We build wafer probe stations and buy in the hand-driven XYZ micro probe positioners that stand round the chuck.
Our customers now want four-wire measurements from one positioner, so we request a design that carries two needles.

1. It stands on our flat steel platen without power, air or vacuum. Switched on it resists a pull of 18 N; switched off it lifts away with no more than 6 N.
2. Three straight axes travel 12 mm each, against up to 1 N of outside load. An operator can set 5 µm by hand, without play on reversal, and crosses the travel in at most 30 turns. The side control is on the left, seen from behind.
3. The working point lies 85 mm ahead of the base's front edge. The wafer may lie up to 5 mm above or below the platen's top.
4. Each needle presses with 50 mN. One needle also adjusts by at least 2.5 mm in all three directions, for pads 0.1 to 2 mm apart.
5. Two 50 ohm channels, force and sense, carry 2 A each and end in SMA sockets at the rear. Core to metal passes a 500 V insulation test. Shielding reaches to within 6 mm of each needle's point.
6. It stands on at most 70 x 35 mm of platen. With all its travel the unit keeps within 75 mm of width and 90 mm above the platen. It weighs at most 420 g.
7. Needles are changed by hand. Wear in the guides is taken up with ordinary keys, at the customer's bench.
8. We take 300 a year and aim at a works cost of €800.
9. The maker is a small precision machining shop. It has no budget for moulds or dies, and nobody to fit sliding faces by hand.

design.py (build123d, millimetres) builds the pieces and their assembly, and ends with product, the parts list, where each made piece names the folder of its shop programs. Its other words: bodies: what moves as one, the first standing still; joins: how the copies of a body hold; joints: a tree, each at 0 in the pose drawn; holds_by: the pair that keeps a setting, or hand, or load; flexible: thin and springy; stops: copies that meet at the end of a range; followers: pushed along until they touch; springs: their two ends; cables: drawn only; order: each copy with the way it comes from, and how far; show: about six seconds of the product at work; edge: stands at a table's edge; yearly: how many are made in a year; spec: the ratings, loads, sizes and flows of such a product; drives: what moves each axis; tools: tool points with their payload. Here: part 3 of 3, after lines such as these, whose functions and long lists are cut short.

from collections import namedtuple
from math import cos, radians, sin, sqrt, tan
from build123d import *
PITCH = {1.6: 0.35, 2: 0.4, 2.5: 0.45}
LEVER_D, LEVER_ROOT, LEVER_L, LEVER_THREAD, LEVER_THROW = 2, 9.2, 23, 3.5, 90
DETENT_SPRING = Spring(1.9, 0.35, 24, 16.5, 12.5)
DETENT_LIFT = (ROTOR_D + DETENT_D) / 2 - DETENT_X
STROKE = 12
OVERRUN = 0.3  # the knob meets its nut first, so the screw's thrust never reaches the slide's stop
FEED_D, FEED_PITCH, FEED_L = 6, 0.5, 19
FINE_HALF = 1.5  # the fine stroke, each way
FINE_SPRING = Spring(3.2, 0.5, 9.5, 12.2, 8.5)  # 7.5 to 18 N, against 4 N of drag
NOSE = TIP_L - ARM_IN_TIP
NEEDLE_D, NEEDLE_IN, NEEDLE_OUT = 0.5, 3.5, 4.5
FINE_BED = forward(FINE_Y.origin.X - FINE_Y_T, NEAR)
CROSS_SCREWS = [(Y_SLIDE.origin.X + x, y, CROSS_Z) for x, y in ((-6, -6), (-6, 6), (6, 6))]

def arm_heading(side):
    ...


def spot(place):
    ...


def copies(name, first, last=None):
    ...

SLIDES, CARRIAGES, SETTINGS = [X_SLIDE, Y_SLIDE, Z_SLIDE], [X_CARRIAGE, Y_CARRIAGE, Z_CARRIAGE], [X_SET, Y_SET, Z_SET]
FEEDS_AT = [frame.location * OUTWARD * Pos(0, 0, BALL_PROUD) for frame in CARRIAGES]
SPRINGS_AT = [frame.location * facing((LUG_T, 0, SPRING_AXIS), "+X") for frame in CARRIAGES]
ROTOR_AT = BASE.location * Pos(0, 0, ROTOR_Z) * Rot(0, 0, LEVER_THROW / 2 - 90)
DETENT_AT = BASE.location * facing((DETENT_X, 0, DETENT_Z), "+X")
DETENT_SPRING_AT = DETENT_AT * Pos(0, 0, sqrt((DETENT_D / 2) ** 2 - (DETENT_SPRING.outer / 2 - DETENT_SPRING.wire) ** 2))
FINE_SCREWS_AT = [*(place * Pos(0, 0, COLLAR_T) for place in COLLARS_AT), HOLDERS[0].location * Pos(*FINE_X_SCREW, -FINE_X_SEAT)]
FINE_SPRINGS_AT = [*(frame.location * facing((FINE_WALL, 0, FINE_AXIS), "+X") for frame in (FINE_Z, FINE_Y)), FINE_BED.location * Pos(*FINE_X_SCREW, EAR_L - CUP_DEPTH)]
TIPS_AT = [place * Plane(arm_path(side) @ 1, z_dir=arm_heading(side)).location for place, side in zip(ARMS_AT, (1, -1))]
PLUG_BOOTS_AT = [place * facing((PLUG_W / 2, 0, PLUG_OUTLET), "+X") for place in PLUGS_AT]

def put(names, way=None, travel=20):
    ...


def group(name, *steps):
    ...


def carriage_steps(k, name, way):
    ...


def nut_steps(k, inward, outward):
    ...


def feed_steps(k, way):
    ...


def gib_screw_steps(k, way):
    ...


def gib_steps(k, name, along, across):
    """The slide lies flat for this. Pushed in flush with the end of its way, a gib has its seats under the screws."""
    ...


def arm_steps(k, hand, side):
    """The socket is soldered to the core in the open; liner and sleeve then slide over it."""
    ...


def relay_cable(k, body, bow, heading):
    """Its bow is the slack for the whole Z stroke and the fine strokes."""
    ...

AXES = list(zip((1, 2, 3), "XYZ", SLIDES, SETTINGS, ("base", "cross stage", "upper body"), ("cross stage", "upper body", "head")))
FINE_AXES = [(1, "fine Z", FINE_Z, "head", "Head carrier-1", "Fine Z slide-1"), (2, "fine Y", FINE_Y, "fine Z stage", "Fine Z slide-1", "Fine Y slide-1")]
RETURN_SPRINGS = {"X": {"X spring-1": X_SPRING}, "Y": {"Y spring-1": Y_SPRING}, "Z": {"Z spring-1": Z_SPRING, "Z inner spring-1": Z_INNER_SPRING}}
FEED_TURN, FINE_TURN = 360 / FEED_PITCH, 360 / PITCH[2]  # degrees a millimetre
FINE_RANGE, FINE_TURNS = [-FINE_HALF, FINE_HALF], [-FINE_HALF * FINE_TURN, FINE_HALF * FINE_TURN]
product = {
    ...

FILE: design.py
    "joints": [
        {"name": "magnet", "type": "hinge", "on": "base", "moves": "rotor", "at": spot(ROTOR_AT), "axis": [0, 0, 1], "range": [-LEVER_THROW, 0], "holds_by": ["Detent ball-1", "Rotor-1"]},
        {"name": "detent", "type": "slide", "on": "base", "moves": "detent", "at": spot(DETENT_AT), "axis": [1, 0, 0], "range": [0, DETENT_LIFT]},
        # A screw's range is its working stroke; turned back past it, it runs free of the stopped slide and at last comes out
        *[{"name": f"{axis} knob", "type": "screw", "on": on, "moves": f"{axis} spindle", "at": spot(FEEDS_AT[k - 1]), "axis": list(slide.x_dir), "pitch": FEED_PITCH,
           "range": [-setting * FEED_TURN, (STROKE - setting) * FEED_TURN]} for k, axis, slide, setting, on, _ in AXES],
        *[{"name": axis, "type": "slide", "on": on, "moves": moves, "at": list(CARRIAGES[k - 1].origin), "axis": list(slide.x_dir), "range": [-setting, STROKE + OVERRUN - setting]}
          for k, axis, slide, setting, on, moves in AXES],
        *[{"name": name, "type": "slide", "on": on, "moves": f"{name} stage", "at": spot(FINE_SPRINGS_AT[k - 1]), "axis": list(frame.x_dir), "range": FINE_RANGE}
          for k, name, frame, on, *_ in FINE_AXES],
        *[{"name": f"{name} screw", "type": "screw", "on": on, "moves": f"{name} spindle", "at": spot(FINE_SCREWS_AT[k - 1]), "axis": list(frame.x_dir), "pitch": PITCH[2], "range": FINE_TURNS}
          for k, name, frame, on, *_ in FINE_AXES],
        {"name": "fine X", "type": "slide", "on": "fine Y stage", "moves": "fine X stage", "at": list(FINE_BED.origin), "axis": [-1, 0, 0], "range": FINE_RANGE},
        {"name": "fine X screw", "type": "screw", "on": "fine Y stage", "moves": "fine X spindle", "at": spot(FINE_SCREWS_AT[2]), "axis": [1, 0, 0], "pitch": PITCH[2], "range": FINE_TURNS},
    ],
    "followers": [
        *[{"joint": axis, "between": [f"Contact ball-{k}", f"Feed screw-{k}"], "toward": -1} for k, axis, *_ in AXES],
        {"joint": "detent", "between": ["Detent ball-1", "Rotor-1"], "toward": -1},
        *[{"joint": name, "between": [f"Fine collar-{k}", f"Fine screw-{k}"], "toward": -1} for k, name, *_ in FINE_AXES],
        {"joint": "fine X", "between": ["Fine X slide-1", "Fine screw-3"], "toward": 1},
    ],
    "drives": [],  # every axis is turned by hand
    "stops": [
        *[{"joint": "magnet", "at": end, "between": ["Lever-1", "Base-1"]} for end in (-LEVER_THROW, 0)],
        *[{"joint": axis, "at": end - setting, "between": [f"Stop screw-{k}", f"{axis} bed-1"]} for k, axis, _, setting, *_ in AXES for end in (0, STROKE + OVERRUN)],
        *[{"joint": f"{axis} knob", "at": (STROKE - setting) * FEED_TURN, "between": [f"Knob-{k}", f"Feed nut-{k}"]} for k, axis, _, setting, *_ in AXES],
        *[{"joint": "fine Z", "at": end, "between": ["Fine Z slide-1", screw]} for end, screw in zip(FINE_RANGE, ("Fine stop screw-2", "Fine stop screw-1"))],
        *[{"joint": "fine Y", "at": end, "between": ["Fine Y slide-1", "Fine stop screw-3"]} for end in FINE_RANGE],
        {"joint": "fine X", "at": -FINE_HALF, "between": ["Fine X slide-1", "Fine X bed-1"]},
        {"joint": "fine X", "at": FINE_HALF, "between": ["Keeper screw-1", "Fine X bed-1"]},
    ],
    "springs": [
        *[{"copy": name, "from": [on, spot(SPRINGS_AT[k - 1] * Pos(0, 0, spring.fitted))], "to": [moves, spot(SPRINGS_AT[k - 1])]}
          for k, axis, _, _, on, moves in AXES for name, spring in RETURN_SPRINGS[axis].items()],
        {"copy": "Detent spring-1", "from": ["base", spot(DETENT_SPRING_AT * Pos(0, 0, DETENT_SPRING.fitted))], "to": ["detent", spot(DETENT_SPRING_AT)]},
        *[{"copy": f"Fine spring-{k}", "from": [on, spot(FINE_SPRINGS_AT[k - 1] * Pos(0, 0, FINE_SPRING.fitted))], "to": [f"{name} stage", spot(FINE_SPRINGS_AT[k - 1])]} for k, name, _, on, *_ in FINE_AXES],
        {"copy": "Fine spring-3", "from": ["fine Y stage", spot(FINE_SPRINGS_AT[2])], "to": ["fine X stage", spot(FINE_SPRINGS_AT[2] * Pos(0, 0, FINE_SPRING.fitted))]},
    ],
    # The positioner is turned by hand and passive: it has no supply rail, motor, brake, encoder, sensor, stop button or fan.
    # Two 50 ohm channels, force (left) and sense (right), each for 2 A, with their insulation tested at 500 V, from the measuring instrument:
    # panel jack, 1.5D-2V relay cable, angle plug, arm jack, PTFE-insulated core of the arm, socket, needle.
    # Each shield returns through the copper arm and the connector bodies; the holders keep it off the head, and the panel joins both shields.
    "cables": [relay_cable(0, "fine X stage", [0, -21, 60], [1, 0, 0.1]), relay_cable(1, "head", [9, 19, 45], [1, -0.8, -0.3])],
    "order": [
        put("Base-1"),
        put(copies("Pole shoe", 1, 4), "-Z"),
        put(["Pivot pin-1", *copies("Dowel", 1, 2), *copies("Magnet", 1, 4)], "+Z"),
        put("Thrust washer-1", "+Z"),
        group("rotor", put("Rotor-1"), put(copies("Magnet", 5, 8), "+Z"), put("Lever-1", Plane(ROTOR_AT).x_dir)),
        *[put(name, "+Z") for name in ("@rotor", "Wave washer-1", "Base cover-1", "X bed-1")],
        put(copies("Sole screw", 1, 4), "-Z"),
        *[put(f"Detent {piece}-1", "+X", 25) for piece in ("ball", "spring", "screw")],
        put("X spring-1", "+Z"),
        group("cross stage", *carriage_steps(1, "X carriage-1", "+X"), put(copies("Dowel", 3, 4), "+Z"), put("Y bed-1", "+Z"), put(copies("Cross screw", 1, len(CROSS_SCREWS)), "-Z")),
        put("@cross stage", "+X", 40),
        put("Stop screw-1", "+Z"),  # it holds the carriage against its spring while the gib goes in
        *gib_steps(1, "Long gib-1", "+X", "-Y"),
        group("X bracket", put("X bracket-1"), *nut_steps(1, "-X", "+X")),
        put("@X bracket", "+X"),
        put(copies("Bracket screw", 1, 2), "+X"),
        *feed_steps(1, "+X"),
        put("Y spring-1", "+Z"),
        group("Y carriage", *carriage_steps(2, "Y carriage-1", "-Y")),
        put("@Y carriage", "-Y", 40),
        put("Stop screw-2", "+Z"),
        *gib_steps(2, "Long gib-2", "-Y", "+X"),
        group("Y bracket", put("Y bracket-1"), *nut_steps(2, "+Y", "-Y")),
        put("@Y bracket", "-Y"),
        put(copies("Bracket screw", 3, 4), "-Y"),
        *feed_steps(2, "-Y"),
        group("Z carriage", *carriage_steps(3, "Z carriage-1", "+Z"), put(copies("Dowel", 5, 6), "-X")),
        group("roof", put("Upper body-1"), *nut_steps(3, "-Z", "+Z")),
        group("Z stage", put("Z bed-1"), put("Z spring-1", "-X"), put("Z inner spring-1", "+Z", 30), put("@Z carriage", "+Z", 30), put("Stop screw-3", "-X"),
              *gib_steps(3, "Short gib-1", "+Z", "-Y"), put("@roof", "+Z"), put(copies("Body screw", 1, 2), "+Z")),
        put("@Z stage", "+Z", 40),
        put(copies("Body screw", 3, 6), "+Z"),
        put("Label-1", "+Z"),
        *feed_steps(3, "+Z"),
        put("Head plate-1", "-X"),
        put(copies("Plate screw", 1, 4), "-X"),
        group("rods", put("Fine X slide-1"), put(copies("Guide rod", 1, 2), "+X")),
        group("fine X", put("Fine Y slide-1"), put("Fine X bed-1", "-X"), put(copies("Flange screw", 1, 4), "-X"), put("Rod gib-1", "-X"),
              put("Fine spring-3", "-X"), put("@rods", "-X"), put("Fine screw-3", "-X"), put("Keeper screw-1", "+X"), *gib_screw_steps(6, "-Z")),
        group("fine Y", put("Fine Z slide-1"), put("Fine nut-2", "-X"), put("Fine spring-2", "-X"), put("@fine X", "-Y"), put("Fine stop screw-3", "+X"),
              put("Fine collar-2", "-Y"), put("Fine screw-2", "-Y"), *gib_steps(5, "Fine gib-2", "+Y", "-Z")),
        group("head", put("Head carrier-1"), put(["Fine nut-1", "Dowel-7"], "-X"), put("Fine spring-1", "-X"), put("@fine Y", "+Z", 25), put(copies("Fine stop screw", 1, 2), "-Y"),
              put("Fine collar-1", "+Z"), put("Fine screw-1", "+Z"), *gib_steps(4, "Fine gib-1", "-Z", "+Y"), put("Fixed post-1", "-X", 30), put(copies("Post screw", 1, 2), "-X", 30)),
        put("@head", "-X"),
        put(copies("Head screw", 1, 2), "-X", 40),
        *arm_steps(2, "Right", -1),
        *arm_steps(1, "Left", 1),
        put("Relay panel-1", "+X"),
        put(copies("Panel screw", 1, 2), "+X"),
        put(copies("Panel jack", 1, 2), "-X", 15),
        put(copies("Panel washer", 1, 2), "+X"),
        put(copies("Panel nut", 1, 2), "+X"),
        put(copies("Panel boot", 1, 2), "-X", 15),
        *[put([f"Angle plug-{k}", f"Coupling nut-{k}"], "+Z") for k in (1, 2)],
        *[put(f"Plug boot-{k}", Plane(place).z_dir, 13) for k, place in enumerate(PLUG_BOOTS_AT, 1)],
        put("Needle-2", arm_heading(-1), 8),
        put("Needle-1", arm_heading(1), 8),
    ],
    "show": [
        {"move": {"magnet": -LEVER_THROW}, "seconds": 0.7},
        {"move": {"Z knob": -5 * FEED_TURN}, "seconds": 1},
        {"move": {"X knob": 8 * FEED_TURN}, "seconds": 1.2},
        {"move": {"Y knob": -7 * FEED_TURN}, "seconds": 1.2},
        {"move": {"fine X screw": FINE_TURN, "fine Y screw": -FINE_TURN, "fine Z screw": -FINE_TURN}, "seconds": 0.7},
        {"move": {"fine X screw": 0, "fine Y screw": FINE_TURN, "fine Z screw": 0}, "seconds": 0.7},
        {"move": {"Z knob": 2 * FEED_TURN}, "seconds": 1.2},
    ],
    "tools": [{"on": f"Needle-{k}", "at": spot(place * Pos(0, 0, NOSE + NEEDLE_OUT)), "payload_kg": 0.005} for k, place in enumerate(TIPS_AT, 1)],
    "edge": [-1, 0, 25],  # the rim of the platen; the wafer lies beyond it
    "spec": {"grams": 360, "work": [{"drive": f"{axis} knob", "by": "finger", "out": axis, "travel": STROKE, "newtons": 1} for axis in "XYZ"]},
}
